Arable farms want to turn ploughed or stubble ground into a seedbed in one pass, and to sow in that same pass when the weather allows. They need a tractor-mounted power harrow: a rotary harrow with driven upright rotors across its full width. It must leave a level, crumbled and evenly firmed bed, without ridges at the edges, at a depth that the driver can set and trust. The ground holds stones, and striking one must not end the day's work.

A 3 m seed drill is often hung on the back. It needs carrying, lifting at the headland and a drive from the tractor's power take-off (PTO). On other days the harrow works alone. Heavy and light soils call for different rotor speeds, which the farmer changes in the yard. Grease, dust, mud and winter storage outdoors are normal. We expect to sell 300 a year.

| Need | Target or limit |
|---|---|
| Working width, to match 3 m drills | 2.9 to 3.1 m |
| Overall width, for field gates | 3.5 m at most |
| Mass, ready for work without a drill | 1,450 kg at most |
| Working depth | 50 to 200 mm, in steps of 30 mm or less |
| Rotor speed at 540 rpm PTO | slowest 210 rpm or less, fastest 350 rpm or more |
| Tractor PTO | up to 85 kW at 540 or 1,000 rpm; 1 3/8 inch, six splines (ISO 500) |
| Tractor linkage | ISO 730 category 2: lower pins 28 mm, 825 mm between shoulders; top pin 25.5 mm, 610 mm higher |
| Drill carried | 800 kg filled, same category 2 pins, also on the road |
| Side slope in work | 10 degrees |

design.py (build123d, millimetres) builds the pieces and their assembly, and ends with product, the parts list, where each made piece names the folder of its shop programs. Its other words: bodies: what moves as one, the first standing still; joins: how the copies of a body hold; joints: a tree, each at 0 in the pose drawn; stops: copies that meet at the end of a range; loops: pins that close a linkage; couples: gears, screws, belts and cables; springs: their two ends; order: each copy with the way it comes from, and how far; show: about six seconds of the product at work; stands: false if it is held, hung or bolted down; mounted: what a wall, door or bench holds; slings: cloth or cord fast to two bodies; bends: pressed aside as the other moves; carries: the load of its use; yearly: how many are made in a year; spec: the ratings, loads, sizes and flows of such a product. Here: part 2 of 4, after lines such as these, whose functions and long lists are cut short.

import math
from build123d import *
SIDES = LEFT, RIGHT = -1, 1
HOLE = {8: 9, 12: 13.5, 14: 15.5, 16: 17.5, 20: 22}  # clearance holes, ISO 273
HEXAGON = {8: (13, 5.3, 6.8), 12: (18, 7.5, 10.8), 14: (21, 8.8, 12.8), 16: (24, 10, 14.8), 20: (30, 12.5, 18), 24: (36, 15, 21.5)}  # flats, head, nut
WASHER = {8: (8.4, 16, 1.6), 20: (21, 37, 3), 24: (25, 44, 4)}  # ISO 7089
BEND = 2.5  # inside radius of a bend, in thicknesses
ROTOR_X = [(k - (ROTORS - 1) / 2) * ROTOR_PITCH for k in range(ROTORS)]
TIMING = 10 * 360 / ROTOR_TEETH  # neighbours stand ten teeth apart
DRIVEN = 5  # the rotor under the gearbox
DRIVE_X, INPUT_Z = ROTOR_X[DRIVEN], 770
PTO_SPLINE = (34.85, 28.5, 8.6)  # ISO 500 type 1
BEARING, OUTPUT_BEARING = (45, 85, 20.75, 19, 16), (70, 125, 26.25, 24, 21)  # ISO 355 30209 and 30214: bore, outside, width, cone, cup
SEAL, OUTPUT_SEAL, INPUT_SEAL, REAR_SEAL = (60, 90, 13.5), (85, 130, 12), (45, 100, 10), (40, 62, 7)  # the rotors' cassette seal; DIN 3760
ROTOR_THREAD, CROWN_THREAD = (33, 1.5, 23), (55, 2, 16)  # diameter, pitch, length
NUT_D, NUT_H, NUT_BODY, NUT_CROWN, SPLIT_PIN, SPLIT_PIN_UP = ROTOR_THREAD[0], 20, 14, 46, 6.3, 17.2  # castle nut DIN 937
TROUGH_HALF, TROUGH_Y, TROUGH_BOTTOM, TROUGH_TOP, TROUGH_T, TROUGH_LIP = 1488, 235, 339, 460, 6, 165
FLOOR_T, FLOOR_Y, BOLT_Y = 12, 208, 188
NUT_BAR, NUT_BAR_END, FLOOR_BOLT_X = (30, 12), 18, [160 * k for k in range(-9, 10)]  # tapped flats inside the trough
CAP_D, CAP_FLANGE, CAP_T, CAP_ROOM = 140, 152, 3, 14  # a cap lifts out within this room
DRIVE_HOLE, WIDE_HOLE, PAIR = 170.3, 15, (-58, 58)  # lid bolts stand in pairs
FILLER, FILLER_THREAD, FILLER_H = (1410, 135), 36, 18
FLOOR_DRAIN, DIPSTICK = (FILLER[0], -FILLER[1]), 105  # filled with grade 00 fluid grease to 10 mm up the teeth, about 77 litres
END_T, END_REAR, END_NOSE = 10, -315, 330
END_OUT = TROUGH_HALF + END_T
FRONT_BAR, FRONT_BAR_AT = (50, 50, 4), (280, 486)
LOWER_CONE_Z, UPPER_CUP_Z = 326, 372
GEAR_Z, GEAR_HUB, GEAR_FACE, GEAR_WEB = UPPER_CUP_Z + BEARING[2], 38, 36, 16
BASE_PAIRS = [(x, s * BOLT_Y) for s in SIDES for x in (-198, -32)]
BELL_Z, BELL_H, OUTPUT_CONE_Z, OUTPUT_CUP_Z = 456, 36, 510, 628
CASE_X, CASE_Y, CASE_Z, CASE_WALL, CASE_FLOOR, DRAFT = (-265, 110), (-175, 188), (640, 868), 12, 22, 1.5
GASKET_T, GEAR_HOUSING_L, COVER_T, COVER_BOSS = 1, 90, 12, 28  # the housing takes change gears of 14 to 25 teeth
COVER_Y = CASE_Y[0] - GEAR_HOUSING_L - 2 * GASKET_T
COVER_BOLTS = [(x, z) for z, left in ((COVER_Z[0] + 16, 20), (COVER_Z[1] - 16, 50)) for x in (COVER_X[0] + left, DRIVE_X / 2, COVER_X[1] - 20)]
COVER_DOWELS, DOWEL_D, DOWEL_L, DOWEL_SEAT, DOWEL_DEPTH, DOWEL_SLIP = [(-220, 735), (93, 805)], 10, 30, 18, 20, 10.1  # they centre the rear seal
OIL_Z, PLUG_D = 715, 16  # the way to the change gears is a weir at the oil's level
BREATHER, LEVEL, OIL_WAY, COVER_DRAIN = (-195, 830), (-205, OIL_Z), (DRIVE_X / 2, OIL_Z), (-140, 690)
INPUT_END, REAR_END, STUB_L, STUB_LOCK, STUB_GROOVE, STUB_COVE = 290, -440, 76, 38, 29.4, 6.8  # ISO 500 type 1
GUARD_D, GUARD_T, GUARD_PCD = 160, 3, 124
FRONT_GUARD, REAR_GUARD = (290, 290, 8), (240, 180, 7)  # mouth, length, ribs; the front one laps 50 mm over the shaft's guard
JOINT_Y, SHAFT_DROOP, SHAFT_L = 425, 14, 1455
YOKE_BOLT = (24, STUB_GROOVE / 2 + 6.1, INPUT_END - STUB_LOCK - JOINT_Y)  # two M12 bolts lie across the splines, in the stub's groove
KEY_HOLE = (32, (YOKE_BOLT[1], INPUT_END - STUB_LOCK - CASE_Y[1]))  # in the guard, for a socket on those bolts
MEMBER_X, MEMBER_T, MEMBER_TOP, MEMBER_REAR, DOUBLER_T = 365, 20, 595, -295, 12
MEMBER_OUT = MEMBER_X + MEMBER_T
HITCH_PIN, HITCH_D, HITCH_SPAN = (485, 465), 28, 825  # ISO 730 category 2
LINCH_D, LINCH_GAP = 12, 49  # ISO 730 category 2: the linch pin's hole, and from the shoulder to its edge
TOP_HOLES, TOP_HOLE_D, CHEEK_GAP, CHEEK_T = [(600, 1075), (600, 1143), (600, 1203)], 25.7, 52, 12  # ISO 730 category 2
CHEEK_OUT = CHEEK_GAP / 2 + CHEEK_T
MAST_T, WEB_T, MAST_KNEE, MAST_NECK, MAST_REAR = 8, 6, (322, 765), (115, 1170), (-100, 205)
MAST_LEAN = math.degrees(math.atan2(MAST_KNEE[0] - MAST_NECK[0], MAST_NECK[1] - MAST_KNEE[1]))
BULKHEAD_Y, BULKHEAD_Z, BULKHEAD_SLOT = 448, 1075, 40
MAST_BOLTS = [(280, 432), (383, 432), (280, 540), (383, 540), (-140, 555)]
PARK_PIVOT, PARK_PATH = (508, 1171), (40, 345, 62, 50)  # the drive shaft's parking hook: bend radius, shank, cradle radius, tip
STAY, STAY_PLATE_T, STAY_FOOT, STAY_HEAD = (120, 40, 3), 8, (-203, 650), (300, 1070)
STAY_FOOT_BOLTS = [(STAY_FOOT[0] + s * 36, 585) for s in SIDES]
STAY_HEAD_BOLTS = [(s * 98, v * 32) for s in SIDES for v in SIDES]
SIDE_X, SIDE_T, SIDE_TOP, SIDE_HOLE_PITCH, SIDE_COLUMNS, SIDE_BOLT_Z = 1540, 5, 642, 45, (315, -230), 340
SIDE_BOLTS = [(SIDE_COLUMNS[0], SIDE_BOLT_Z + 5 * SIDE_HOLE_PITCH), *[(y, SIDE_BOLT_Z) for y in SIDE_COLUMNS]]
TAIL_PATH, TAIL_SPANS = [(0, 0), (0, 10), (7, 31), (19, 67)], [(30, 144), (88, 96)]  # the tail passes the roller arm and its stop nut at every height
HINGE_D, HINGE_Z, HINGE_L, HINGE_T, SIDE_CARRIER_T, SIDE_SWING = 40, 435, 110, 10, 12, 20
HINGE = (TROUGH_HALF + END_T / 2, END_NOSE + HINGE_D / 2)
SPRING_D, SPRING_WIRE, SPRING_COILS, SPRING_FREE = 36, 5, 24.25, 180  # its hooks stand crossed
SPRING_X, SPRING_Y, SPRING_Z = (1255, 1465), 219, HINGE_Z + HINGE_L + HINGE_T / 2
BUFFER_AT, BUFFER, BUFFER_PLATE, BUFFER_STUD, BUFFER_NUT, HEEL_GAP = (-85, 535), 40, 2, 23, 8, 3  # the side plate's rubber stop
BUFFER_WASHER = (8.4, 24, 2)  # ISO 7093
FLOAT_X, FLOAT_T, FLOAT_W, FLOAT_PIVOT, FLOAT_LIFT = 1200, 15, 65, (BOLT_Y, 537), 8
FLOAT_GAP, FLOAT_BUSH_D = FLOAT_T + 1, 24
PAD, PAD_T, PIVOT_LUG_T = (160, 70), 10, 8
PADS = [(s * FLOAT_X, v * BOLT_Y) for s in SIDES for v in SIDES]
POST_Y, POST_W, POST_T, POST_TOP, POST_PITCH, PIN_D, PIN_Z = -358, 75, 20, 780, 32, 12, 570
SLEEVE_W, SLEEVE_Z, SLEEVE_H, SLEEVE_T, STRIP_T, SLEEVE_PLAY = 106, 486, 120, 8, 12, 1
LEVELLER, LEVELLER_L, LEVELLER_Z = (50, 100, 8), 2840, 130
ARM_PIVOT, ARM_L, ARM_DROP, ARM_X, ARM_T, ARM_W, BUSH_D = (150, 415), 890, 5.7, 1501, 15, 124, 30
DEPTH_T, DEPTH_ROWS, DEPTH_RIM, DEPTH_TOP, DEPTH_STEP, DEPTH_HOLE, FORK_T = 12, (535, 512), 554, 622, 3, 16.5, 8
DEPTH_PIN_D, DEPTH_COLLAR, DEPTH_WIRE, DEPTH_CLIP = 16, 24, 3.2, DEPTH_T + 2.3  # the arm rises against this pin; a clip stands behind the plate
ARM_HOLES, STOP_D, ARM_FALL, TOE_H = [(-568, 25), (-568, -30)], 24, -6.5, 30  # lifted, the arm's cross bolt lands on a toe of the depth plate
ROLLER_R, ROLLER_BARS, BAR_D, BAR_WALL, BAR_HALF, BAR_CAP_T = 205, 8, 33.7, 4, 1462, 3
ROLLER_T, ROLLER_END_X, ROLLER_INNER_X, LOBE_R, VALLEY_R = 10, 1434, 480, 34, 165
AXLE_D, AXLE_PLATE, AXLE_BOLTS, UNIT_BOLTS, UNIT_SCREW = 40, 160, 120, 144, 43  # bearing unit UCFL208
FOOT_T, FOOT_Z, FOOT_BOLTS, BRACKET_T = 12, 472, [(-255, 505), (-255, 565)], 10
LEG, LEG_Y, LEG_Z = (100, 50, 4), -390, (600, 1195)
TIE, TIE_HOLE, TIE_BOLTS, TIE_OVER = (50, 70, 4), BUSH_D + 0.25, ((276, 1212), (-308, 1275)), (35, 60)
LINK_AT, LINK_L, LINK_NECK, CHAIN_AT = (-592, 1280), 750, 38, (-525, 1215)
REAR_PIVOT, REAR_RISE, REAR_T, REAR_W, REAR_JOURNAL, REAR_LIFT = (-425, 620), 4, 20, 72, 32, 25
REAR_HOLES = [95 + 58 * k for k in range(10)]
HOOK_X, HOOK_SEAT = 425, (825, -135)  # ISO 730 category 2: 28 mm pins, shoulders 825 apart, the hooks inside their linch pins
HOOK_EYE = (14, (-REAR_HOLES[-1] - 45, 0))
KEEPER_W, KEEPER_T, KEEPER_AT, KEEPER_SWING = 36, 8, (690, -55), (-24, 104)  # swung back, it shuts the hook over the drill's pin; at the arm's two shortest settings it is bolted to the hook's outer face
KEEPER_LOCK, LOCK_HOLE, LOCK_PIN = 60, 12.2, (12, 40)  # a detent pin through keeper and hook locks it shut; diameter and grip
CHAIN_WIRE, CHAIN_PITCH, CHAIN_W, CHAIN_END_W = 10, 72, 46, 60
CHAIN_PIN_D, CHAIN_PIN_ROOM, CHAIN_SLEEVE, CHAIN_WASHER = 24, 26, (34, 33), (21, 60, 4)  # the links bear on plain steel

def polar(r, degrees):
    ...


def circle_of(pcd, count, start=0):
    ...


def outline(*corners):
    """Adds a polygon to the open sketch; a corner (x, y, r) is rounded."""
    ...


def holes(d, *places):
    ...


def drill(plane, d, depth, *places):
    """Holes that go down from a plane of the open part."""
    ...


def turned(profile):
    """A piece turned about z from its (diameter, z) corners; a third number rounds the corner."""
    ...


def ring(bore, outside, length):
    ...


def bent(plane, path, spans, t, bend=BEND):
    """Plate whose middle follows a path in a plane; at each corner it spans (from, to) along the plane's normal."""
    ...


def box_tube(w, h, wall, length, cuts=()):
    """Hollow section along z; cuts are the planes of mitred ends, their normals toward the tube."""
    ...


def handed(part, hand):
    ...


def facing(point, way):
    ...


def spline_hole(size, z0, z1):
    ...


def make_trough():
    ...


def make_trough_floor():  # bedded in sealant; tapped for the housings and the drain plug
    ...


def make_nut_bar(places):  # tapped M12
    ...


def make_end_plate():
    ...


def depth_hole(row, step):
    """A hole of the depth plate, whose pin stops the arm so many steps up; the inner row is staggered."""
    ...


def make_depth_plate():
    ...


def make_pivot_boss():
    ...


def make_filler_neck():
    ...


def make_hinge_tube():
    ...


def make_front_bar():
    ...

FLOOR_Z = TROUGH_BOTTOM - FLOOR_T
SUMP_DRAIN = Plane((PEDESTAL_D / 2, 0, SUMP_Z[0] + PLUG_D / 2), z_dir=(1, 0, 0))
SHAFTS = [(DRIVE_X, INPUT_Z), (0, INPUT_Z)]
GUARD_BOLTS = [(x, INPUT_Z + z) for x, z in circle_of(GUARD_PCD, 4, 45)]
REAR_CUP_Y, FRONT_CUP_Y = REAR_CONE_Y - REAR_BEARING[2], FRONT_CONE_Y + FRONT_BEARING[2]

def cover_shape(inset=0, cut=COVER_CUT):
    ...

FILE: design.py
def make_gear_cover():
    with BuildPart() as cover:
        with BuildSketch(Plane.XZ):
            cover_shape()
            holes(HOLE[12], *COVER_BOLTS)
            holes(8, *GUARD_BOLTS)
            holes(DOWEL_SLIP, *COVER_DOWELS)
            holes(PLUG_D, COVER_DRAIN)
            holes(REAR_SEAL[0] + 8, SHAFTS[1])
        extrude(amount=COVER_T)
        drill(Plane.XZ.offset(COVER_T), REAR_SEAL[1], REAR_SEAL[2] + 1, SHAFTS[1])
    return cover.part

def ribbed_cone(small, large, length, ribs, t):
    """The (diameter, z) corners of a stepped guard's outside and inside, from its closed end."""
    d = [small + (large - small) * math.sin(math.pi / 2 * k / (ribs + 1)) / math.sin(math.pi / 2 * ribs / (ribs + 1)) for k in range(ribs + 1)]
    step = length / ribs
    outside = [c for k in range(ribs) for c in ((d[k], k * step), (d[k] + 2, (k + 0.8) * step))] + [(large, length)]
    return outside, [(dia - 2 * t, z + (t if k == 0 else 0 if z == length else t / 2)) for k, (dia, z) in enumerate(outside)]


def guard_shell(size):
    outside, inside = ribbed_cone(GUARD_D, *size, GUARD_T)
    with BuildPart() as shell:
        add(turned([(76, 0), *outside, *inside[::-1], (76, GUARD_T)]))
        drill(Plane.XY.offset(GUARD_T), HOLE[8], GUARD_T, *circle_of(GUARD_PCD, 4, 45))
    return shell.part


KEY_PLANES = [Plane(Rot(0, 0, a) * Plane.YZ.offset(GUARD_D).location) for a in (0, 180)]


def make_front_guard():
    with BuildPart() as guard:
        add(guard_shell(FRONT_GUARD))
        for plane in KEY_PLANES:
            drill(plane, KEY_HOLE[0], GUARD_D, KEY_HOLE[1])
    return guard.part


def make_rear_guard():
    return guard_shell(REAR_GUARD)


# Headstock

def make_side_member():  # it bridges a lid cap
    y, z = CAP_FLANGE / 2 + 10, TROUGH_TOP + CAP_ROOM
    with BuildPart() as member:
        with BuildSketch(Plane.YZ):
            outline((MEMBER_REAR, TROUGH_TOP, 10), (-y, TROUGH_TOP), (-y, z, 8), (y, z, 8), (y, TROUGH_TOP),
                    (TROUGH_Y, TROUGH_TOP), (TROUGH_Y, 398), (545, 398, 20), (545, 530, 20), (340, MEMBER_TOP - 10), (MEMBER_REAR, MEMBER_TOP, 10))
            holes(HOLE[16], *MAST_BOLTS, *FOOT_BOLTS)
            holes(HITCH_D + 0.5, HITCH_PIN)
        extrude(amount=MEMBER_T)
    return member.part


def make_pin_doubler():
    with BuildPart() as doubler:
        with BuildSketch(Plane.YZ):
            RectangleRounded(104, 104, 28)
            holes(HITCH_D + 0.5, (0, 0))
        extrude(amount=DOUBLER_T)
    return doubler.part


COLLAR, PIN_GRIP = HITCH_SPAN / 2 - MEMBER_OUT - DOUBLER_T, MEMBER_T + DOUBLER_T
LINCH_HOLE = LINCH_D, COLLAR + LINCH_GAP + LINCH_D / 2
HITCH_PIN_PROFILE = [(0, -69), (20, -69), (24, -67), (24, -PIN_GRIP + 1), (19.6, -PIN_GRIP + 1), (19.6, -PIN_GRIP + 7), (HITCH_D, -PIN_GRIP + 7), (HITCH_D, 0), (50, 0),
                     (50, COLLAR - 1), (48, COLLAR), (HITCH_D - 0.1, COLLAR), (HITCH_D - 0.1, 103), (22, 108), (0, 108)]


def make_hitch_pin():
    with BuildPart() as pin:
        add(turned(HITCH_PIN_PROFILE))
        drill(Plane.YZ.offset(HITCH_D), LINCH_HOLE[0], 2 * HITCH_D, (0, LINCH_HOLE[1]))
    return pin.part


def on_mast(y, z, out=0):
    """The plane of the right mast side's slope: x forward, y up the slope, z outward, at a distance from its middle."""
    x = MAST_KNEE[0] - (z - MAST_KNEE[1]) * math.tan(math.radians(MAST_LEAN))
    return Plane((x, y, z), x_dir=(0, 1, 0), z_dir=Vector(1, 0, 0).rotate(Axis.Y, -MAST_LEAN)).offset(out)


def mast_inside(z):
    return on_mast(0, z).origin.X - MAST_T / 2 / math.cos(math.radians(MAST_LEAN))


def make_mast_side(hand):
    x = MEMBER_X - MAST_T / 2
    path = [(x, 405), (x, 615), (MAST_KNEE[0], 685), MAST_KNEE, MAST_NECK, (CHEEK_OUT, MAST_NECK[1])]
    reach = [(-180, 420), (-170, 425), (-135, 430), (MAST_REAR[0], 435), (MAST_REAR[1], 468), (MAST_REAR[1] + 20, 468)]
    with BuildPart() as side:
        add(bent(Plane.XZ, path, [(-front, -rear) for rear, front in reach], MAST_T))
        with BuildSketch(Plane.YZ.offset(MEMBER_X)):
            outline((-200, 400), (TROUGH_Y + 8, 400), (TROUGH_Y + 8, TROUGH_TOP + CAP_ROOM, 10), (-200, TROUGH_TOP + CAP_ROOM))
        extrude(amount=-MAST_T, mode=Mode.SUBTRACT)
        drill(Plane.YZ.offset(MEMBER_X), HOLE[16], MAST_T, *MAST_BOLTS)
        drill(on_mast(*STAY_HEAD, MAST_T / 2), HOLE[12], MAST_T, *STAY_HEAD_BOLTS)
    return handed(side.part, hand)


def make_mast_web():
    t, path = WEB_T, [(205, 1140), (85, 985), (70, 915)]
    slope = math.atan2(path[0][0] - path[1][0], path[0][1] - path[1][1])
    turn = slope - math.atan2(path[1][0] - path[2][0], path[1][1] - path[2][1])
    ends = path[0][1], path[1][1] + (BEND + 0.5) * t * math.tan(turn / 2) * math.cos(slope)
    top, foot = [mast_inside(z + t / 2 * math.sin(slope)) for z in ends]
    with BuildPart() as web:
        add(bent(Plane.YZ, path, [(-top, top), (-foot, foot), (-foot, foot)], t))
    return web.part


def make_mast_cheek():
    with BuildPart() as cheek:
        with BuildSketch(Plane.YZ):
            outline((470, 1125, 30), (560, 1037, 20), (640, 1037, 6), (640, 1243, 6), (496, 1255), (472, 1240), (235, 1252), (220, 1237), (220, 1155, 6))
            holes(TOP_HOLE_D, *TOP_HOLES)
            holes(20.5, TIE_BOLTS[0])
            holes(PIN_D + 1, PARK_PIVOT)
        extrude(amount=CHEEK_T)
    return cheek.part


PARK_PIN, PARK_PINS_X = 3.2, (-CHEEK_OUT - 2, -CHEEK_GAP / 2 + 2)  # a split pin on each side of the left cheek
PARK_END, PARK_BEND = PARK_PINS_X[0] - 8, CHEEK_OUT + 2


def make_parking_hook():  # swung forward it cradles the drive shaft; in work it lies back on the tie
    r, shank, cradle, tip = PARK_PATH
    with BuildPart() as hook:
        with BuildLine(Plane.XZ) as path:
            end = Line((PARK_END, 0), (PARK_BEND, 0))
            for radius, angle, length in ((r, 90, shank), (cradle, 180, tip)):
                end = JernArc(end @ 1, end % 1, radius, angle)
                end = Line(end @ 1, end @ 1 + (end % 1) * length)
        with BuildSketch(Plane.YZ.offset(PARK_END)):
            Circle(PIN_D / 2)
        sweep(path=path.line)
        drill(Plane.XY.offset(PIN_D), PARK_PIN, 2 * PIN_D, *[(x, 0) for x in PARK_PINS_X])
    return hook.part


def make_mast_bulkhead():  # braces the cheeks against both slopes
    top = MAST_NECK[1] - MAST_T / 2
    low, high = [(mast_inside(z), z) for z in (BULKHEAD_Z, top - 22)]
    with BuildPart() as plate:
        with BuildSketch(Plane.XZ):
            outline(*[(s * x, z) for s in SIDES for x, z in [low, high, (high[0] - 32, top)][::s]])
            with Locations(*[(s * (CHEEK_OUT - CHEEK_T / 2), top) for s in SIDES]):
                Rectangle(CHEEK_T + 0.3, 2 * BULKHEAD_SLOT, mode=Mode.SUBTRACT)
        extrude(amount=MAST_T)
    return plate.part


def strut(start, end, across):
    """A tube between two planes: its place, its length and the planes of its ends in its own coordinates."""
    way = end.origin - start.origin
    place = Plane(start.origin, x_dir=Vector(across).cross(way), z_dir=way)
    local = [(place.to_local_coords(p.origin), place.to_local_coords(place.origin + p.z_dir)) for p in (start, end)]
    return place.location, way.length, [facing(*p) for p in local]


def stay_run(hand):
    ends = facing((END_OUT, *STAY_FOOT), (-1, 0, 0)), on_mast(*STAY_HEAD, MAST_T / 2 + STAY_PLATE_T)
    return strut(*[facing(*[(hand * v.X, v.Y, v.Z) for v in (p.origin, p.z_dir)]) for p in ends], (0, 0, 1))


def make_stay(hand):
    return box_tube(*STAY, *stay_run(hand)[1:])


def make_stay_foot():
    with BuildPart() as foot:
        with BuildSketch(Plane.YZ):
            with Locations((STAY_FOOT[0], 620)):
                RectangleRounded(150, 130, 4)
            holes(HOLE[16], *STAY_FOOT_BOLTS)
        extrude(amount=STAY_PLATE_T)
    return foot.part


def make_stay_head():
    with BuildPart() as head:
        with BuildSketch():
            RectangleRounded(236, 116, 4)
            holes(WIDE_HOLE, *STAY_HEAD_BOLTS)
        extrude(amount=STAY_PLATE_T)
    return head.part

# Side plates

def make_side_plate(hand):
    x, front, rear, fold = SIDE_X + SIDE_T / 2, 360, -110, [Vector(0, -280, 90), Vector(0, -355, 190)]
    along, top = fold[1] - fold[0], SIDE_TOP - 20
    with BuildPart() as plate:
        with BuildSketch(Plane.YZ.offset(SIDE_X)):
            outline((front, top), (front, 115), (320, 85), *[(p.Y, p.Z) for p in fold], (-355, 235), (rear, top))
            holes(HOLE[12], *[(SIDE_COLUMNS[0], SIDE_BOLT_Z + k * SIDE_HOLE_PITCH) for k in range(-3, 7)])
            holes(HOLE[12], *[(SIDE_COLUMNS[1], SIDE_BOLT_Z + k * SIDE_HOLE_PITCH) for k in range(-3, 2)])
        extrude(amount=SIDE_T)
        add(bent(Plane.XZ, [(x, top), (x, SIDE_TOP), (x - 70, SIDE_TOP)], [(-front, -rear)] * 3, SIDE_T))
        tail = Plane(fold[0] + (x, 0, 0), x_dir=(-1, 0, 0), z_dir=along)
        add(bent(tail, TAIL_PATH, [(0, along.length)] * 2 + TAIL_SPANS, SIDE_T))
    return handed(plate.part, hand)


def make_side_carrier():  # its three holes are tapped
    with BuildPart() as carrier:
        with BuildSketch(Plane.YZ):
            outline((385, 265, 10), (385, 562), (365, 581), (185, 581, 10), (185, 530, 10), (235, 530, 10), (235, 382, 30), (-260, 365, 15), (-260, 305, 15))
            holes(12, *SIDE_BOLTS)
        extrude(amount=SIDE_CARRIER_T)
    return carrier.part


def spring_eye(x, y, way, t):
    """Adds a tongue for the spring's hook to the open sketch; the hook bears on the hole at both faces of the plate."""
    r = SPRING_D / 2 - SPRING_WIRE
    with Locations((x, y)):
        RectangleRounded(26, 22, 8)
    holes(12, (x + way * (r + SPRING_WIRE / 2 - math.sqrt(r**2 - t**2 / 4) - 6), y))


def make_upper_lug():
    x = SIDE_X - SIDE_CARRIER_T
    with BuildPart() as lug:
        with BuildSketch():
            outline((x, 380), (SPRING_X[1], 380, 25), (SPRING_X[1], 165, 20), (x - 20, 165, 15), (x, 190))
            holes(20.5, HINGE)
            holes(12, (SPRING_X[1] + 18, SPRING_Y - 32))
            spring_eye(SPRING_X[1], SPRING_Y, -1, HINGE_T)
        extrude(amount=HINGE_T)
    return lug.part


def make_lower_lug():  # shut, its heel stands clear and the buffer takes the return; open, its prong meets the end plate
    x = SIDE_X - SIDE_CARRIER_T
    prong = [tuple(Vector(-END_T / 2 - u, -v).rotate(Axis.Z, -SIDE_SWING) + HINGE)[:2] for u, v in ((25, 108), (0, 108), (0, 70))]
    with BuildPart() as lug:
        with BuildSketch():
            outline((x, 380), (SPRING_X[1], 380, 25), (*prong[0], 8), prong[1], (*prong[2], 8), (END_OUT + HEEL_GAP, prong[2][1], 8), (END_OUT + HEEL_GAP, 238), (x, 238))
            holes(20.5, HINGE)
        extrude(amount=HINGE_T)
    return lug.part


def make_spring_lug():
    with BuildPart() as lug:
        with BuildSketch(Plane.XZ):
            outline((SPRING_X[0] - 39, TROUGH_TOP + PAD_T), (FLOAT_X + PAD[0] / 2, TROUGH_TOP + PAD_T), (SPRING_X[0], SPRING_Z - 25), (SPRING_X[0], SPRING_Z + 20, 10), (SPRING_X[0] - 32, SPRING_Z + 20, 10))
            spring_eye(SPRING_X[0], SPRING_Z, 1, PIVOT_LUG_T)
        extrude(amount=PIVOT_LUG_T / 2, both=True)
    return lug.part


def make_spring():
    return turned(ring(SPRING_D - 2 * SPRING_WIRE, SPRING_D, SPRING_X[1] - SPRING_X[0]))


def make_buffer_foot():
    return turned([(0, -BUFFER_STUD), (8, -BUFFER_STUD), (8, 0), (BUFFER, 0), (BUFFER, BUFFER_PLATE), (0, BUFFER_PLATE)])


def make_buffer_head():  # with a closed tapped bush
    under, bottom = BUFFER - BUFFER_PLATE, BUFFER - BUFFER_NUT
    return turned([(0, bottom - 1), (12.5, bottom - 1), (12.5, under), (BUFFER, under), (BUFFER, BUFFER), (8, BUFFER), (8, bottom), (0, bottom)])


def make_buffer_rubber():
    under, bottom = BUFFER - BUFFER_PLATE, BUFFER - BUFFER_NUT
    return turned([(0, BUFFER_PLATE), (BUFFER, BUFFER_PLATE), (BUFFER, under), (12.5, under), (12.5, bottom - 1), (0, bottom - 1)])


def make_buffer_washer():
    return turned(ring(*BUFFER_WASHER))


# Levelling bar

def make_arm_pad():
    with BuildPart() as pad:
        with BuildSketch():
            RectangleRounded(*PAD, 3)
            holes(HOLE[12], *[(u, 0) for u in PAIR])
        extrude(amount=PAD_T)
    return pad.part


def make_pivot_lug():
    y, z = FLOAT_PIVOT
    with BuildPart() as lug:
        with BuildSketch(Plane.YZ):
            outline((y - 28, TROUGH_TOP + PAD_T), (y + 26, TROUGH_TOP + PAD_T), (y + 26, z + 32, 12), (y - 28, z + 32, 12))
            holes(16.5, FLOAT_PIVOT)
        extrude(amount=PIVOT_LUG_T)
    return lug.part


SLEEVE_GAP, STRIP_Y = POST_T + SLEEVE_PLAY, (POST_W + SLEEVE_PLAY) / 2
POST_HOLE, POST_HOLES = PIN_D + 2, [(0, PIN_Z - 1 + k * POST_PITCH) for k in range(-3, 6)]  # the post hangs on its pin


def make_floating_arm():
    (y, z), rear, rest = FLOAT_PIVOT, POST_Y + STRIP_Y + STRIP_T, TROUGH_TOP + PAD_T
    low, high = z - FLOAT_W / 2, z + FLOAT_W / 2
    toe = [tuple(Vector(u, rest - z).rotate(Axis.Z, FLOAT_LIFT) + (y, z))[:2] for u in (14, 30)]  # meets the front pad at full lift
    with BuildPart() as arm:
        with BuildSketch(Plane.YZ):
            outline((y - 20, low), *toe, (y + 28, high, 20), (rear, high), (rear, low), (-BOLT_Y - 40, low), (-BOLT_Y - 18, rest), (-BOLT_Y + 18, rest), (-BOLT_Y + 60, low))
            holes(FLOAT_BUSH_D + 0.4, FLOAT_PIVOT)
        extrude(amount=FLOAT_T / 2, both=True)
    return arm.part


FLOAT_BUSH = ring(16.5, FLOAT_BUSH_D, FLOAT_GAP)


def make_float_bush():
    return turned(FLOAT_BUSH)


def make_sleeve_cheek():
    with BuildPart() as cheek:
        with BuildSketch(Plane.YZ):
            with Locations((0, SLEEVE_Z + SLEEVE_H / 2)):
                RectangleRounded(SLEEVE_W, SLEEVE_H, 2)
            holes(PIN_D + 0.5, (0, PIN_Z), (0, PIN_Z - 1.5 * POST_PITCH))
        extrude(amount=SLEEVE_T)
    return cheek.part


def make_sleeve_strip():
    with BuildPart() as strip:
        Box(SLEEVE_GAP, STRIP_T, SLEEVE_H, align=(Align.CENTER, Align.CENTER, Align.MIN))
    return strip.part


def make_post():
    y, foot = POST_W / 2, LEVELLER_Z + LEVELLER[2]
    with BuildPart() as post:
        with BuildSketch(Plane.YZ):
            outline((-y + 10, foot), (y, foot), (y, POST_TOP - 10), (y - 10, POST_TOP), (-y + 10, POST_TOP), (-y, POST_TOP - 10), (-y, foot + 10))
            holes(POST_HOLE, *POST_HOLES)
        extrude(amount=POST_T / 2, both=True)
    return post.part


def make_levelling_bar():
    w, h, wall = LEVELLER
    with BuildPart() as bar:
        with BuildSketch(Plane.YZ):
            outline((0, 0), (w, 0), (w, wall), (wall, wall), (wall, h), (0, h))
        extrude(amount=LEVELLER_L / 2, both=True)
    return bar.part


PIN_PATH, CLIP_WIRE, CLIP_HOLE, PIN_TIP = (49, 35, 75, 30), 2.5, 3.6, 14  # shank, bend radius, angle, handle
CLIP_AT = SLEEVE_GAP / 2 + SLEEVE_T + 1.5


def make_post_pin():
    shank, r, angle, handle = PIN_PATH
    with BuildPart() as pin:
        with BuildLine(Plane.XZ) as path:
            straight = Line((CLIP_AT + PIN_TIP, 0), (CLIP_AT + PIN_TIP - shank, 0))
            bend = JernArc(straight @ 1, straight % 1, r, angle)
            Line(bend @ 1, bend @ 1 + (bend % 1) * handle)
        with BuildSketch(Plane.YZ.offset(CLIP_AT + PIN_TIP)):
            Circle(PIN_D / 2)
        sweep(path=path.line)
        drill(Plane.XY.offset(PIN_D), CLIP_HOLE, 2 * PIN_D, (CLIP_AT, 0))
    return pin.part


# Roller: the arm and its fork are drawn from the pivot, the roller about its axis

UNIT_HOLES = [(-ARM_L + s * UNIT_BOLTS / 2, 0) for s in SIDES]


def make_roller_arm():
    v, end = ARM_W / 2, -ARM_L - 98
    with BuildPart() as arm:
        with BuildSketch(Plane.YZ):
            outline((v, -v, v - 2), (v, v, v - 2), (-ARM_L, v, 100), (end, 28, 5), (end, -v, 5))
            holes(BUSH_D + 0.4, (0, 0))
            holes(DEPTH_HOLE, *ARM_HOLES)
            holes(HOLE[14], *UNIT_HOLES, *[(y + 80, z) for y, z in UNIT_HOLES])
        extrude(amount=ARM_T)
    return arm.part


FORK_GAP = DEPTH_T + 8  # with room for the depth pin's clip


def make_arm_fork(hand):
    x, half, top = -FORK_GAP - FORK_T / 2, ARM_W / 2 - 6, (ARM_W + DEPTH_COLLAR - DEPTH_PIN_D) / 2  # the depth pin bears on arm and fork alike
    with BuildPart() as fork:
        add(bent(Plane.XY, [(x, -480), (x, -605), (-FORK_T / 2, -660), (-FORK_T / 2, -720)], [(-half, top)] * 2 + [(-half, half)] * 2, FORK_T))
        drill(Plane.YZ.offset(-FORK_GAP), DEPTH_HOLE, FORK_T, *ARM_HOLES)
    return handed(fork.part, hand)


PIVOT_BUSH = ring(20.5, BUSH_D, ARM_T + 1)


def make_pivot_bush():
    return turned(PIVOT_BUSH)


STOP_BUSH = ring(DEPTH_HOLE, STOP_D, FORK_GAP)
DEPTH_PIN = [(0, -30), (DEPTH_PIN_D - 4, -30), (DEPTH_PIN_D, -27), (DEPTH_PIN_D, 0), (DEPTH_COLLAR, 0), (DEPTH_COLLAR, 28), (0, 28)]


def make_stop_bush():
    return turned(STOP_BUSH)


def make_depth_pin():
    with BuildPart() as pin:
        add(turned(DEPTH_PIN))
        drill(Plane.YZ.offset(DEPTH_PIN_D), CLIP_HOLE, 2 * DEPTH_PIN_D, (0, -DEPTH_CLIP))
    return pin.part


def lobed():
    """Adds a roller plate's outline, with a lobe round each bar, to the open sketch."""
    half, valley = math.pi / ROLLER_BARS, VALLEY_R - ROLLER_R * math.cos(math.pi / ROLLER_BARS)
    scallop = (valley**2 + (ROLLER_R * math.sin(half)) ** 2 - LOBE_R**2) / (2 * (LOBE_R - valley))
    RegularPolygon(ROLLER_R, ROLLER_BARS)
    with Locations(*circle_of(2 * ROLLER_R, ROLLER_BARS)):
        Circle(LOBE_R)
    with Locations(*circle_of(2 * (VALLEY_R + scallop), ROLLER_BARS, 180 / ROLLER_BARS)):
        Circle(scallop, mode=Mode.SUBTRACT)
    holes(BAR_D + 0.3, *circle_of(2 * ROLLER_R, ROLLER_BARS))


AXLE_HOLES = circle_of(AXLE_BOLTS * math.sqrt(2), 4, 45)


def make_roller_end_plate():
    with BuildPart() as plate:
        with BuildSketch(Plane.YZ):
            lobed()
            holes(AXLE_D + 16, (0, 0))
            holes(HOLE[12], *AXLE_HOLES)
        extrude(amount=ROLLER_T)
    return plate.part


def make_roller_inner_plate():
    with BuildPart() as plate:
        with BuildSketch(Plane.YZ):
            lobed()
            holes(170, (0, 0))
        extrude(amount=ROLLER_T)
    return plate.part


def make_roller_bar():
    return turned(ring(BAR_D - 2 * BAR_WALL, BAR_D, 2 * BAR_HALF))


def make_bar_cap():
    with BuildPart() as cap:
        with BuildSketch():
            Circle(BAR_D / 2 - 1)
        extrude(amount=BAR_CAP_T)
    return cap.part


def make_axle_plate():
    with BuildPart() as plate:
        with BuildSketch(Plane.YZ):
            RectangleRounded(AXLE_PLATE, AXLE_PLATE, 4)
            holes(AXLE_D + 0.3, (0, 0))
            holes(HOLE[12], *AXLE_HOLES)
        extrude(amount=ROLLER_T)
    return plate.part


AXLE_END = ARM_X - 3 - ROLLER_END_X
AXLE = [(0, -22), (AXLE_D - 4, -22), (AXLE_D - 0.02, -20), (AXLE_D - 0.02, AXLE_END - 2), (AXLE_D - 4, AXLE_END), (0, AXLE_END)]


def make_axle():
    return turned(AXLE)


# Rear hitch: arm and hook are drawn from the arm's pivot, the keeper from its own bolt

FOOT_OUT, REAR_X, SPARE_PIVOT = MEMBER_OUT + FOOT_T, HOOK_X - REAR_T, (REAR_PIVOT[0], REAR_PIVOT[1] - 84)
REAR_BOSS_L = HOOK_X + 1 - FOOT_OUT
REAR_BOSS = [(20, 0), (50, 0), (50, REAR_BOSS_L - REAR_T - 1.5), (REAR_JOURNAL, REAR_BOSS_L - REAR_T - 1.5), (REAR_JOURNAL, REAR_BOSS_L - 1), (REAR_JOURNAL - 2, REAR_BOSS_L), (20, REAR_BOSS_L)]
LOCK_AT = tuple(Vector(0, KEEPER_LOCK).rotate(Axis.Z, KEEPER_SWING[1]) + (-KEEPER_AT[0], KEEPER_AT[1]))[:2]


def make_leg_foot():
    with BuildPart() as foot:
        with BuildSketch(Plane.YZ):
            outline((-222, FOOT_Z, 6), (-222, 600), (-300, 668), (-485, 668, 10), (-485, 490, 10), (-400, FOOT_Z))
            holes(HOLE[16], *FOOT_BOLTS)
            holes(HOLE[20], SPARE_PIVOT)
        extrude(amount=FOOT_T)
    return foot.part


def make_rear_pivot():
    return turned(REAR_BOSS)


def make_pivot_bracket(hand):  # its cut corner passes the hook at the arm's shortest setting
    x0, x1 = FOOT_OUT + BRACKET_T / 2, HOOK_X + 1 + BRACKET_T / 2
    with BuildPart() as bracket:
        add(bent(Plane.XY, [(x0, -228), (x0, -300), (x1, -362), (x1, -465), (x1, -485)], [(478, 600), (478, 610), (505, 665), (505, 665), (505, 645)], BRACKET_T))
        drill(Plane.YZ.offset(FOOT_OUT + BRACKET_T), HOLE[16], BRACKET_T, *FOOT_BOLTS)
        drill(Plane.YZ.offset(x1 + BRACKET_T / 2), HOLE[20], BRACKET_T, REAR_PIVOT, SPARE_PIVOT)
    return handed(bracket.part, hand)


def leg_run(hand):
    return strut(facing((hand * MEMBER_OUT, LEG_Y, LEG_Z[0]), (-hand, 0, 0)), facing((hand * CHEEK_OUT, LEG_Y, LEG_Z[1]), (hand, 0, 0)), (hand, 0, 0))


def make_hitch_leg():
    return box_tube(*LEG, *leg_run(RIGHT)[1:])


def make_head_cheek():
    with BuildPart() as cheek:
        with BuildSketch(Plane.YZ):
            outline((-275, 1205, 6), (-275, 1312, 6), (-612, 1318), (-630, 1300), (-630, 1190, 12), (LEG_Y - 58, 1190), (LEG_Y - 58, 1138, 5), (LEG_Y + 58, 1138, 5), (LEG_Y + 58, 1205))
            holes(20.5, TIE_BOLTS[1])
            holes(24.5, LINK_AT, (-468, LINK_AT[1]), (-535, LINK_AT[1]))
            holes(CHAIN_PIN_D + 0.5, CHAIN_AT)
        extrude(amount=CHEEK_T)
    return cheek.part


TIE_L = math.dist(*TIE_BOLTS)
TIE_PLACE = Plane((0, *TIE_BOLTS[0]), x_dir=(1, 0, 0), z_dir=Vector(0, *TIE_BOLTS[1]) - Vector(0, *TIE_BOLTS[0])).location


def make_tie():
    with BuildPart() as tie:
        add(box_tube(*TIE, TIE_L + sum(TIE_OVER)).moved(Pos(0, 0, -TIE_OVER[0])))
        drill(Plane.YZ.offset(TIE[0] / 2), TIE_HOLE, TIE[0], (0, 0), (0, TIE_L))
    return tie.part


TIE_BUSH = ring(20.5, BUSH_D, CHEEK_GAP)


def make_tie_bush():
    return turned(TIE_BUSH)


CHAIN_NUT_X = CHEEK_OUT + CHAIN_PIN_ROOM
# Half of the chains' pin, from its end to the collar that holds the head cheeks apart
CHAIN_PIN = [(17, CHAIN_NUT_X + 31), (20, CHAIN_NUT_X + 29.5), (20, CHAIN_NUT_X + 5), (16.4, CHAIN_NUT_X + 5), (16.4, CHAIN_NUT_X), (CHAIN_PIN_D, CHAIN_NUT_X), (CHAIN_PIN_D, CHEEK_GAP / 2)]
CHAIN_BUSH = ring(20.5, *CHAIN_SLEEVE)


def make_chain_pin():  # any link of a chain goes on it
    half = [(0, CHAIN_PIN[0][1]), *CHAIN_PIN, (BUSH_D, CHEEK_GAP / 2)]
    return turned([(d, -z) for d, z in half] + half[::-1])


def make_chain_sleeve():  # clamped to the arm by the chain bolt
    return turned(CHAIN_BUSH)


def make_rear_arm():
    v = REAR_W / 2
    with BuildPart() as arm:
        with BuildSketch(Plane.YZ):
            outline((v, -v, v - 2), (v, v, v - 2), (-REAR_HOLES[6] - 40, v, 8), (-REAR_HOLES[6] - 40, -v, 8))
            holes(REAR_JOURNAL + 0.5, (0, 0))
            holes(20.5, *[(-u, 0) for u in REAR_HOLES[:7]])
        extrude(amount=REAR_T)
    return arm.part


def make_hook():
    v, (u, low), r = REAR_W / 2, HOOK_SEAT, HITCH_D / 2 + 0.5
    corners = [(243, v), (680, v, 70), (u - r, low + 12), (u - r, low - r, r - 0.1), (u + r, low - r, r - 0.1), (u + r, low + 35, 30), (u + 28, low + 80, 8), (u + 62, low + 75, 12),
               (u + 62, low - 62, 60), (u - 55, low - 62, 55), (570, -v, 120), (255, -v), (243, -v + 12)]
    with BuildPart() as hook:
        with BuildSketch(Plane.YZ):
            outline(*[(-c[0], *c[1:]) for c in corners])
            holes(20.5, *[(-u, 0) for u in (REAR_HOLES[3], *REAR_HOLES[6:])])
            holes(16.5, (-KEEPER_AT[0], KEEPER_AT[1]))
            holes(*HOOK_EYE)
            holes(LOCK_HOLE, LOCK_AT)
        extrude(amount=REAR_T)
    return hook.part


def make_keeper():
    with BuildPart() as keeper:
        add(bent(Plane.XZ, [(-KEEPER_T / 2, -110), (-KEEPER_T / 2, 130), (115, 130)], [(-KEEPER_W / 2, KEEPER_W / 2)] * 3, KEEPER_T))
        drill(Plane.YZ, 16.5, KEEPER_T, (0, 0))
        drill(Plane.YZ, LOCK_HOLE, KEEPER_T, (0, KEEPER_LOCK))
    return keeper.part


# Bought parts

def make_bolt(d, length):
    flats, head, _ = HEXAGON[d]
    with BuildPart() as bolt:
        with BuildSketch():
            RegularPolygon(flats / 2, 6, major_radius=False)
        extrude(amount=head)
        Cylinder(d / 2, length, align=(Align.CENTER, Align.CENTER, Align.MAX))
    return bolt.part


def make_flange_bolt():  # DIN 6921 M12 x 30
    with BuildPart() as bolt:
        with BuildSketch():
            RegularPolygon(8, 6, major_radius=False)
        extrude(amount=11.5)
        add(turned([(0, -30), (12, -30), (12, 0), (26.6, 0), (26.6, 1.8), (15, 4.3), (0, 4.3)]))
    return bolt.part


def make_nut(d, locking=False):
    flats, _, height = HEXAGON[d]
    with BuildPart() as nut:
        with BuildSketch():
            RegularPolygon(flats / 2, 6, major_radius=False)
        extrude(amount=height)
        if locking:
            Cylinder(0.45 * flats, height + 0.3 * d, align=(Align.CENTER, Align.CENTER, Align.MIN))
        Hole(d / 2)
    return nut.part


def make_stud(d, length):
    return turned([(0, 0), (d, 0), (d, -length), (0, -length)])


def make_washer(d):
    return turned(ring(*WASHER[d]))


def make_countersunk_screw():
    return turned([(0, 0), (26.8, 0), (12, -7.4), (12, -35), (0, -35)])


def make_castle_nut():
    with BuildPart() as nut:
        with BuildSketch():
            RegularPolygon(25, 6, major_radius=False)
        extrude(amount=NUT_BODY)
        Cylinder(NUT_CROWN / 2, NUT_H, align=(Align.CENTER, Align.CENTER, Align.MIN))
        Hole(NUT_D / 2)
        with Locations(*[Pos(0, 0, NUT_H) * Rot(0, 0, a) for a in (0, 60, 120)]):
            Box(60, 7, 2 * (NUT_H - NUT_BODY), mode=Mode.SUBTRACT)
    return nut.part


def make_crown_nut():
    with BuildPart() as nut:
        add(turned(ring(CROWN_THREAD[0], 75, 13)))
        with PolarLocations(37.5, 4):
            Box(6, 7, 30, mode=Mode.SUBTRACT)
    return nut.part


def make_split_pin(size, across):  # its legs are bent apart behind the piece
    d = size - 0.3
    with BuildPart() as pin:
        Cylinder(d / 2, across + 4, rotation=(0, 90, 0))
        with Locations((across / 2 + d + 0.1, 0, 0)):
            Cylinder(d, 0.95 * d)
            Hole(d / 2)
        with Locations(*[Pos(-across / 2 - 1, 0, 0) * Rot(0, 0, s * 120) for s in SIDES]):
            Box(2.3 * d, d / 2, 0.8 * d, align=(Align.MIN, Align.CENTER, Align.CENTER))
    return pin.part


def make_bearing_cup(size):
    bore, outside, _, _, cup = size
    return turned([(outside - 14, 0), (outside - 2, 0), (outside, 1), (outside, cup), (outside - 6, cup)])

def make_bearing_cone(size):  # with its rollers and cage
    bore, outside, width, cone, cup = size
    return turned([(bore, width - cone), (bore + 14, width - cone), (outside - 14.1 + 8 * (width - cone + 2) / cup, width - cone + 2), (outside - 6.1, cup),
                   (bore + 14, cup + 1), (bore + 14, width), (bore + 3, width), (bore, width - 1.5)])


def make_seal(d, outside, w):
    return turned([(d, 0), (outside, 0), (outside, w), (outside - 5, w), (outside - 5, 2), (d + 5, 2), (d + 5, w - 1), (d, w - 2)])


def make_sealing_cap(d, w):
    return turned([(0, 0), (d - 2, 0), (d, -1), (d, -w), (d - 6, -w), (d - 6, -1.5), (0, -1.5)])


def make_lid_cap():  # its flange lies on the lid and its bead snaps under it
    under = -TROUGH_T
    return turned([(0, CAP_T), (CAP_FLANGE - 2, CAP_T), (CAP_FLANGE, 0), (CAP_D, 0), (CAP_D, under), (CAP_D + 1.2, under), (CAP_D - 2, under - 3), (CAP_D - 8, under - 3), (CAP_D - 8, 0), (0, 0)])


def make_circlip(bore, outside, t):
    with BuildPart() as clip:
        add(turned(ring(bore, outside, t)))
        Box(outside, 8, 4 * t, align=(Align.MIN, Align.CENTER, Align.CENTER), mode=Mode.SUBTRACT)
    return clip.part


def make_dowel():
    d = DOWEL_D + 0.012  # m6
    return turned([(0, 0), (DOWEL_D - 2, 0), (d, 1), (d, DOWEL_L - 1), (DOWEL_D - 2, DOWEL_L), (0, DOWEL_L)])


def make_plug():
    with BuildPart() as plug:
        add(turned([(0, -12), (PLUG_D, -12), (PLUG_D, 0), (21, 0), (21, 3), (0, 3)]))
        with BuildSketch(Plane.XY.offset(3)):
            RegularPolygon(8.5, 6, major_radius=False)
        extrude(amount=6)
    return plug.part


def make_drain_plug():
    with BuildPart() as plug:
        add(make_stud(PLUG_D, 10))
        with BuildSketch():
            RegularPolygon(4, 6, major_radius=False)
        extrude(amount=-5, mode=Mode.SUBTRACT)
    return plug.part


def make_filler_cap():
    with BuildPart() as cap:
        add(turned([(0, -DIPSTICK), (6, -DIPSTICK), (6, -12), (FILLER_THREAD, -12), (FILLER_THREAD, 0), (68, 0), (68, 16, 2), (0, 16)]))
        with PolarLocations(34.5, 24):
            Cylinder(2, 40, mode=Mode.SUBTRACT)
    return cap.part


def make_lock_pin():
    d, grip = LOCK_PIN
    with BuildPart() as pin:
        add(turned([(0, -grip - 11), (d - 3, -grip - 11), (d, -grip - 9), (d, 0), (d + 5, 0), (d + 5, 3), (d, 3), (d, 14), (0, 14)]))
        with Locations((0, 0, 24)):
            Torus(14, 1.2, rotation=(90, 0, 0))
    return pin.part


def make_r_clip(d, t):
    grip, loop, bend, y, leg = (d + t) / 2 + 0.05, 2.4 * t, 2 * t, 3.2 * t, d + 10
    x = math.sqrt((grip + bend) ** 2 - y**2)
    back = -x - math.sqrt((bend + loop) ** 2 - (y - loop) ** 2)
    f, g = loop / (loop + bend), grip / (grip + bend)
    with BuildPart() as clip:
        with BuildLine() as wire:
            end = Line((leg, 0), (back, 0))
            for point in ((back + f * (-x - back), loop + f * (y - loop)), (-g * x, g * y), (g * x, g * y), (x + 0.77 * bend, y - 0.64 * bend)):
                end = TangentArc(end @ 1, point, tangent=end % 1)
        with BuildSketch(Plane.YZ.offset(leg)):
            Circle(t / 2)
        sweep(path=wire.line)
    return clip.part


def make_unit_housing():
    with BuildPart() as housing:
        with BuildSketch():
            Ellipse(87.5, 50)
            holes(16, (-UNIT_BOLTS / 2, 0), (UNIT_BOLTS / 2, 0))
        extrude(amount=15)
        add(turned([(0, 15), (98, 15), (94, 36, 4), (0, 36)]))
        Hole(26)
    return housing.part


def make_unit_ring():
    with BuildPart() as inner:
        add(turned(ring(AXLE_D, 51.9, 49.2)).moved(Pos(0, 0, 2)))
        drill(Plane.YZ.offset(26), 8, 8, (0, UNIT_SCREW))
    return inner.part


def make_top_link():
    half = [(0, 32), (25, 32), (33, 48), (33, 72), (27, 78), (27, 140), (LINK_NECK, 140), (LINK_NECK, 240), (52, 275)]
    with BuildPart() as link:
        add(turned(half + [(d, LINK_L - z) for d, z in half[::-1]]))
        for z in (0, LINK_L):
            add(turned([(25.4, -25.5), (36, -25.5), (52, -14), (84, -14, 6), (84, 14, 6), (52, 14), (36, 25.5), (25.4, 25.5)]).moved(Pos(0, 0, z) * Rot(0, 90, 0)))
        add(turned([(0, -55), (18, -55), (18, -50), (11, -48), (11, 143), (18, 145), (18, 150), (0, 150)]).moved(Pos(0, 0, LINK_L / 2) * Rot(90, 0, 0)))
    return link.part


def chain_link(width):
    r = (width - CHAIN_WIRE) / 2
    side = (CHAIN_PITCH + CHAIN_WIRE) / 2 - r
    with BuildPart() as link:
        with BuildLine(Plane.XZ) as loop:
            Line((-r, 0), (-r, side))
            ThreePointArc((-r, side), (0, side + r), (r, side))
            Line((r, side), (r, -side))
            ThreePointArc((r, -side), (0, -side - r), (-r, -side))
            Line((-r, -side), (-r, 0))
        with BuildSketch(Plane.XY.shift_origin((-r, 0, 0))):
            Circle(CHAIN_WIRE / 2)
        sweep(path=loop.line)
    return link.part.solid()


def make_chain(run):
    """Five links, a turnbuckle and a wide end link along z; run leads from the chain pin to the sleeve, which both lie along x."""
    step, eye = CHAIN_PITCH - 0.05, 13
    first, last = [CHAIN_WIRE / 2 - (d + CHAIN_WIRE + 0.1) / 2 * run.length / math.hypot(run.Y, run.Z) for d in (CHAIN_PIN_D, CHAIN_SLEEVE[0])]
    top, bottom = first + 5 * step + eye, run.length - last - step - eye
    with BuildPart() as buckle:
        with BuildSketch(Plane.YZ):
            RectangleRounded(42, 170, 14)
            RectangleRounded(26, 126, 4, mode=Mode.SUBTRACT)
        extrude(amount=11, both=True)
        Cylinder(7, bottom - top - 2 * eye - CHAIN_WIRE - 2)
        Box(20, 20, 70, mode=Mode.SUBTRACT)
        with BuildSketch(Plane.XY.offset(-85)):
            RegularPolygon(10.5, 6, major_radius=False)  # jam nut
        extrude(amount=-11)
        with Locations(*[Pos(0, 0, s * (bottom - top) / 2) * Rot(0, 90, 0) for s in SIDES]):
            Torus(eye + 8, 8)
    links = [Pos(0, 0, first + CHAIN_PITCH / 2 + k * step) * Rot(0, 0, 90 * k) * chain_link(CHAIN_W) for k in range(5)]
    return Part([*links, Pos(0, 0, run.length - last - CHAIN_PITCH / 2) * chain_link(CHAIN_END_W), Pos(0, 0, (top + bottom) / 2) * buckle.part.solid()])


# The drive shaft's pieces are drawn along z from the middle of its rear joint

def yoke(z, turn):
    with BuildPart() as fork:
        with BuildSketch(Plane.YZ.offset(36)):
            with Locations((0, z / 2)):
                SlotCenterToCenter(abs(z), 46, rotation=90)
            holes(27.1, (0, 0))
        extrude(amount=14)
        mirror(about=Plane.YZ)
    return fork.part.rotate(Axis.Z, turn)


YOKE_BOLT_AT, YOKE_PLAIN = [Rot(0, 0, a) * facing(YOKE_BOLT, (1, 0, 0)).location for a in (0, 180)], 35  # tapped beyond the splines


def make_clutch_yoke():
    end = INPUT_END - JOINT_Y
    with BuildPart() as clutch:
        add(turned([(0, end - 72), (76, end - 72), (76, end + 5), (170, end + 5), (170, end + 45), (150, end + 45), (150, end + 62), (0, end + 62)]))
        add(yoke(end + 70, 0))
        with Locations(*YOKE_BOLT_AT):
            add(turned([(0, 20), (KEY_HOLE[0], 20), (KEY_HOLE[0], 0), (12.2, 0), (12.2, -YOKE_PLAIN), (12, -YOKE_PLAIN), (12, -62), (0, -62)]), mode=Mode.SUBTRACT)
        add(spline_hole(PTO_SPLINE, end - 72, end), mode=Mode.SUBTRACT)
    return clutch.part


def make_joint_cross():
    with BuildPart() as cross:
        Box(40, 40, 32)
        Cylinder(13.5, 100, rotation=(0, 90, 0))
        Cylinder(13.5, 100, rotation=(90, 0, 0))
    return cross.part


def make_drive_shaft():
    end = SHAFT_L
    with BuildPart() as shaft:
        add(turned([(0, 70), (108, 70), (108, 95), (60, 130), (60, 250), (68, 250), (68, 258), (60, 258), (60, end - 330), (112, end - 290), (112, end - 130), (78, end - 85), (78, end - 22), (66, end - 20), (66, end - 2), (62, end), (0, end)]))
        add(yoke(62, 90))
        add(spline_hole(PTO_SPLINE, end - 80, end), mode=Mode.SUBTRACT)
        with Locations((24, 0, end - 40)):
            Cylinder(7, 84, rotation=(90, 0, 0))  # quick-release pin
    return shaft.part


def make_shaft_guard():
    (outside, inside), (hood, lining) = ribbed_cone(150, 208, 180, 6, 3), ribbed_cone(150, 208, 255, 8, 3)
    rear, front = 235, SHAFT_L - 370
    tubes = [(100, rear + 18), (100, rear + 65), (82, rear + 65), (82, 490), (94, 490), (94, front - 85), (102, front - 85), (102, front - 18)]
    return turned([(d, rear - z) for d, z in hood[::-1]] + tubes + [(d, front + z) for d, z in outside + inside[::-1]]
                  + [(60.2, front + 3), (60.2, 258.1), (68.2, 258.1), (68.2, 249.9), (60.2, 249.9), (60.2, rear - 3)] + [(d, rear - z) for d, z in lining])


# Places

def at(x, y, z, way=(0, 0, 1)):
    return Plane((x, y, z), x_dir=(0, 1, 0) if way[0] else (1, 0, 0), z_dir=way).location


def sides(x, t=0, place=Pos()):
    """Left and right places of a plate that is drawn from x = 0 to t and lies from x outward."""
    return [Pos(-x - t, 0, 0) * place, Pos(x, 0, 0) * place]


def across(x, way, *points):
    """Left and right places on the faces at x, with z pointing outward (1) or inward (-1)."""
    return [at(s * x, y, z, (s * way, 0, 0)) for s in SIDES for y, z in points]


def carried(place, *points):
    """Points (y, z) of a tilted arm, in the machine's coordinates."""
    return [tuple((place * Pos(0, *p)).position)[1:] for p in points]


def opposed(size, cone, cup):
    """The places of an upright shaft's lower and upper bearing."""
    return at(0, 0, cone + size[2], DOWN), Pos(0, 0, cup)


UP, DOWN, FRONT, REAR = (0, 0, 1), (0, 0, -1), (0, 1, 0), (0, -1, 0)
OUT = [(s, 0, 0) for s in SIDES]
ROTOR_AT = [Pos(x, 0, 0) * Rot(0, 0, TIMING * (k % 2)) for k, x in enumerate(ROTOR_X)]
BLADE_AT = [[p * Rot(0, 0, a) for p in ROTOR_AT[k::2] for a in (0, 180)] for k in (0, 1)]
PEDESTAL_AT, OUTPUT_AT = Pos(DRIVE_X, 0, 0), ROTOR_AT[DRIVEN]
BEARING_AT = [p * q for q in opposed(BEARING, LOWER_CONE_Z, UPPER_CUP_Z) for p in ROTOR_AT]
OUTPUT_BEARING_AT = [OUTPUT_AT * q for q in opposed(OUTPUT_BEARING, OUTPUT_CONE_Z, OUTPUT_CUP_Z)]
FRONT_BEARING_AT, REAR_BEARING_AT = [[at(x, y, z, way) for x, z in SHAFTS] for y, way in ((FRONT_CUP_Y, REAR), (REAR_CUP_Y, FRONT))]
SHIM_AT = [at(x, y, z, way) for y, way in ((REAR_CUP_Y, REAR), (FRONT_CUP_Y, FRONT)) for x, z in SHAFTS]
DRAIN_AT = [at(*FLOOR_DRAIN, FLOOR_Z + 1, DOWN), PEDESTAL_AT * SUMP_DRAIN.offset(-1).location, at(COVER_DRAIN[0], COVER_Y - COVER_T + 1, COVER_DRAIN[1], REAR)]
NUT_AT = [p * Pos(0, 0, GEAR_Z + GEAR_HUB) for p in ROTOR_AT]
GUARD_AT = [at(0, CASE_Y[1], INPUT_Z, FRONT), at(0, COVER_Y - COVER_T, INPUT_Z, REAR)]
GUARD_BOLT_AT = [p * Pos(x, y, GUARD_T) for p in GUARD_AT for x, y in circle_of(GUARD_PCD, 4, 45)]
JOINT, SHAFT_WAY = (0, JOINT_Y, INPUT_Z), (0, *polar(1, -SHAFT_DROOP))
STAY_HEAD_AT = [Plane(*[(s * v.X, v.Y, v.Z) for v in (p.origin, p.x_dir, p.z_dir)]).location for s in SIDES for p in [on_mast(*STAY_HEAD, MAST_T / 2)]]
ARM_AT, REAR_AT = Pos(0, *ARM_PIVOT) * Rot(ARM_DROP, 0, 0), Pos(0, *REAR_PIVOT) * Rot(-REAR_RISE, 0, 0)
ROLLER, STOP_BOLT = carried(ARM_AT, (-ARM_L, 0), ARM_HOLES[0])
DEPTH_PIN_AT = [Plane((s * (ARM_X - 2), *depth_hole(0, 0)), x_dir=DOWN, z_dir=(s, 0, 0)).location for s in SIDES]
ROLLER_AT = Pos(0, *ROLLER)
BARS = carried(ROLLER_AT, *circle_of(2 * ROLLER_R, ROLLER_BARS))
UNIT_AT = [ARM_AT * p for p in across(ARM_X, -1, (-ARM_L, 0))]
HOOK_BOLT, CHAIN_BOLT, KEEPER_BOLT = carried(REAR_AT, (-REAR_HOLES[3], 0), (-REAR_HOLES[6], 0), (-KEEPER_AT[0], KEEPER_AT[1]))
LOCK_PIN_AT = across(HOOK_X + REAR_T, 1, *carried(REAR_AT, LOCK_AT))
CHAIN_X = CHAIN_NUT_X - 10.3, REAR_X - CHAIN_SLEEVE[1] + 15.3  # the slanting end links lean on their washers
CHAIN_RUN = [Vector(s * CHAIN_X[1], *CHAIN_BOLT) - Vector(s * CHAIN_X[0], *CHAIN_AT) for s in SIDES]
LINK_REST = (TIE_PLACE * Pos(0, TIE[1] / 2, TIE_L + TIE_OVER[1])).position - Vector(0, *LINK_AT)  # the top link lies on the tie's end
LINK_RISE = math.degrees(math.atan2(LINK_REST.Z, LINK_REST.Y) + math.asin(LINK_NECK / 2 / LINK_REST.length))
PARK_FOOT = (TIE_PLACE.inverse() * Pos(0, *PARK_PIVOT)).position  # the parking hook's cradle lies on the tie's left edge
PARK_REACH = sum(PARK_PATH[:2]) + math.sqrt(PARK_PATH[2] ** 2 - (PARK_BEND + PARK_PATH[0] - PARK_PATH[2] + TIE[0] / 2 - 2 * TIE[2]) ** 2)
PARK_AT = TIE_PLACE * Pos(PARK_FOOT) * Rot(-math.degrees(math.asin((TIE[1] / 2 - PARK_FOOT.Y + PIN_D / 2 + 0.05) / PARK_REACH)), 0, 0)

if __name__ == "__main__":
    bolt_12x30, lock_nut_12, lock_nut_16, nut_20, lock_nut_20 = make_bolt(12, 30), make_nut(12, True), make_nut(16, True), make_nut(20), make_nut(20, True)

    def each(part, places):
        return [place * part for place in places]

    assembly = Compound(children=[
        make_trough(),  # Trough-1
        Pos(0, 0, FLOOR_Z) * make_trough_floor(),  # Trough floor-1
        *each(make_end_plate(), sides(TROUGH_HALF, END_T)),  # End plate
        *each(make_depth_plate(), sides(ARM_X - 2 - DEPTH_T, DEPTH_T)),  # Depth plate
        *each(make_pivot_boss(), across(ARM_X, 1, ARM_PIVOT)),  # Pivot boss
        *each(make_hinge_tube(), [Pos(s * HINGE[0], HINGE[1], HINGE_Z) for s in SIDES]),  # Hinge tube
        *each(make_front_bar(), across(MEMBER_OUT, 1, FRONT_BAR_AT)),  # Front bar
        Pos(*FILLER, TROUGH_TOP) * make_filler_neck(),  # Filler neck-1
        Pos(*FILLER, TROUGH_TOP + FILLER_H) * make_filler_cap(),  # Filler cap-1
        *each(make_lid_cap(), [Pos(x, 0, TROUGH_TOP) for x in ROTOR_X if x != DRIVE_X]),  # Lid cap
        *each(make_drain_plug(), DRAIN_AT),  # Drain plug
        *each(make_nut_bar(PAIR), [Pos(*p, TROUGH_TOP - TROUGH_T - NUT_BAR[1] / 2) for p in BASE_PAIRS + PADS]),  # Lid nut bar
        *each(make_nut_bar(FLOOR_BOLT_X), [Pos(0, s * BOLT_Y, TROUGH_BOTTOM + TROUGH_T + NUT_BAR[1] / 2) for s in SIDES]),  # Floor nut bar
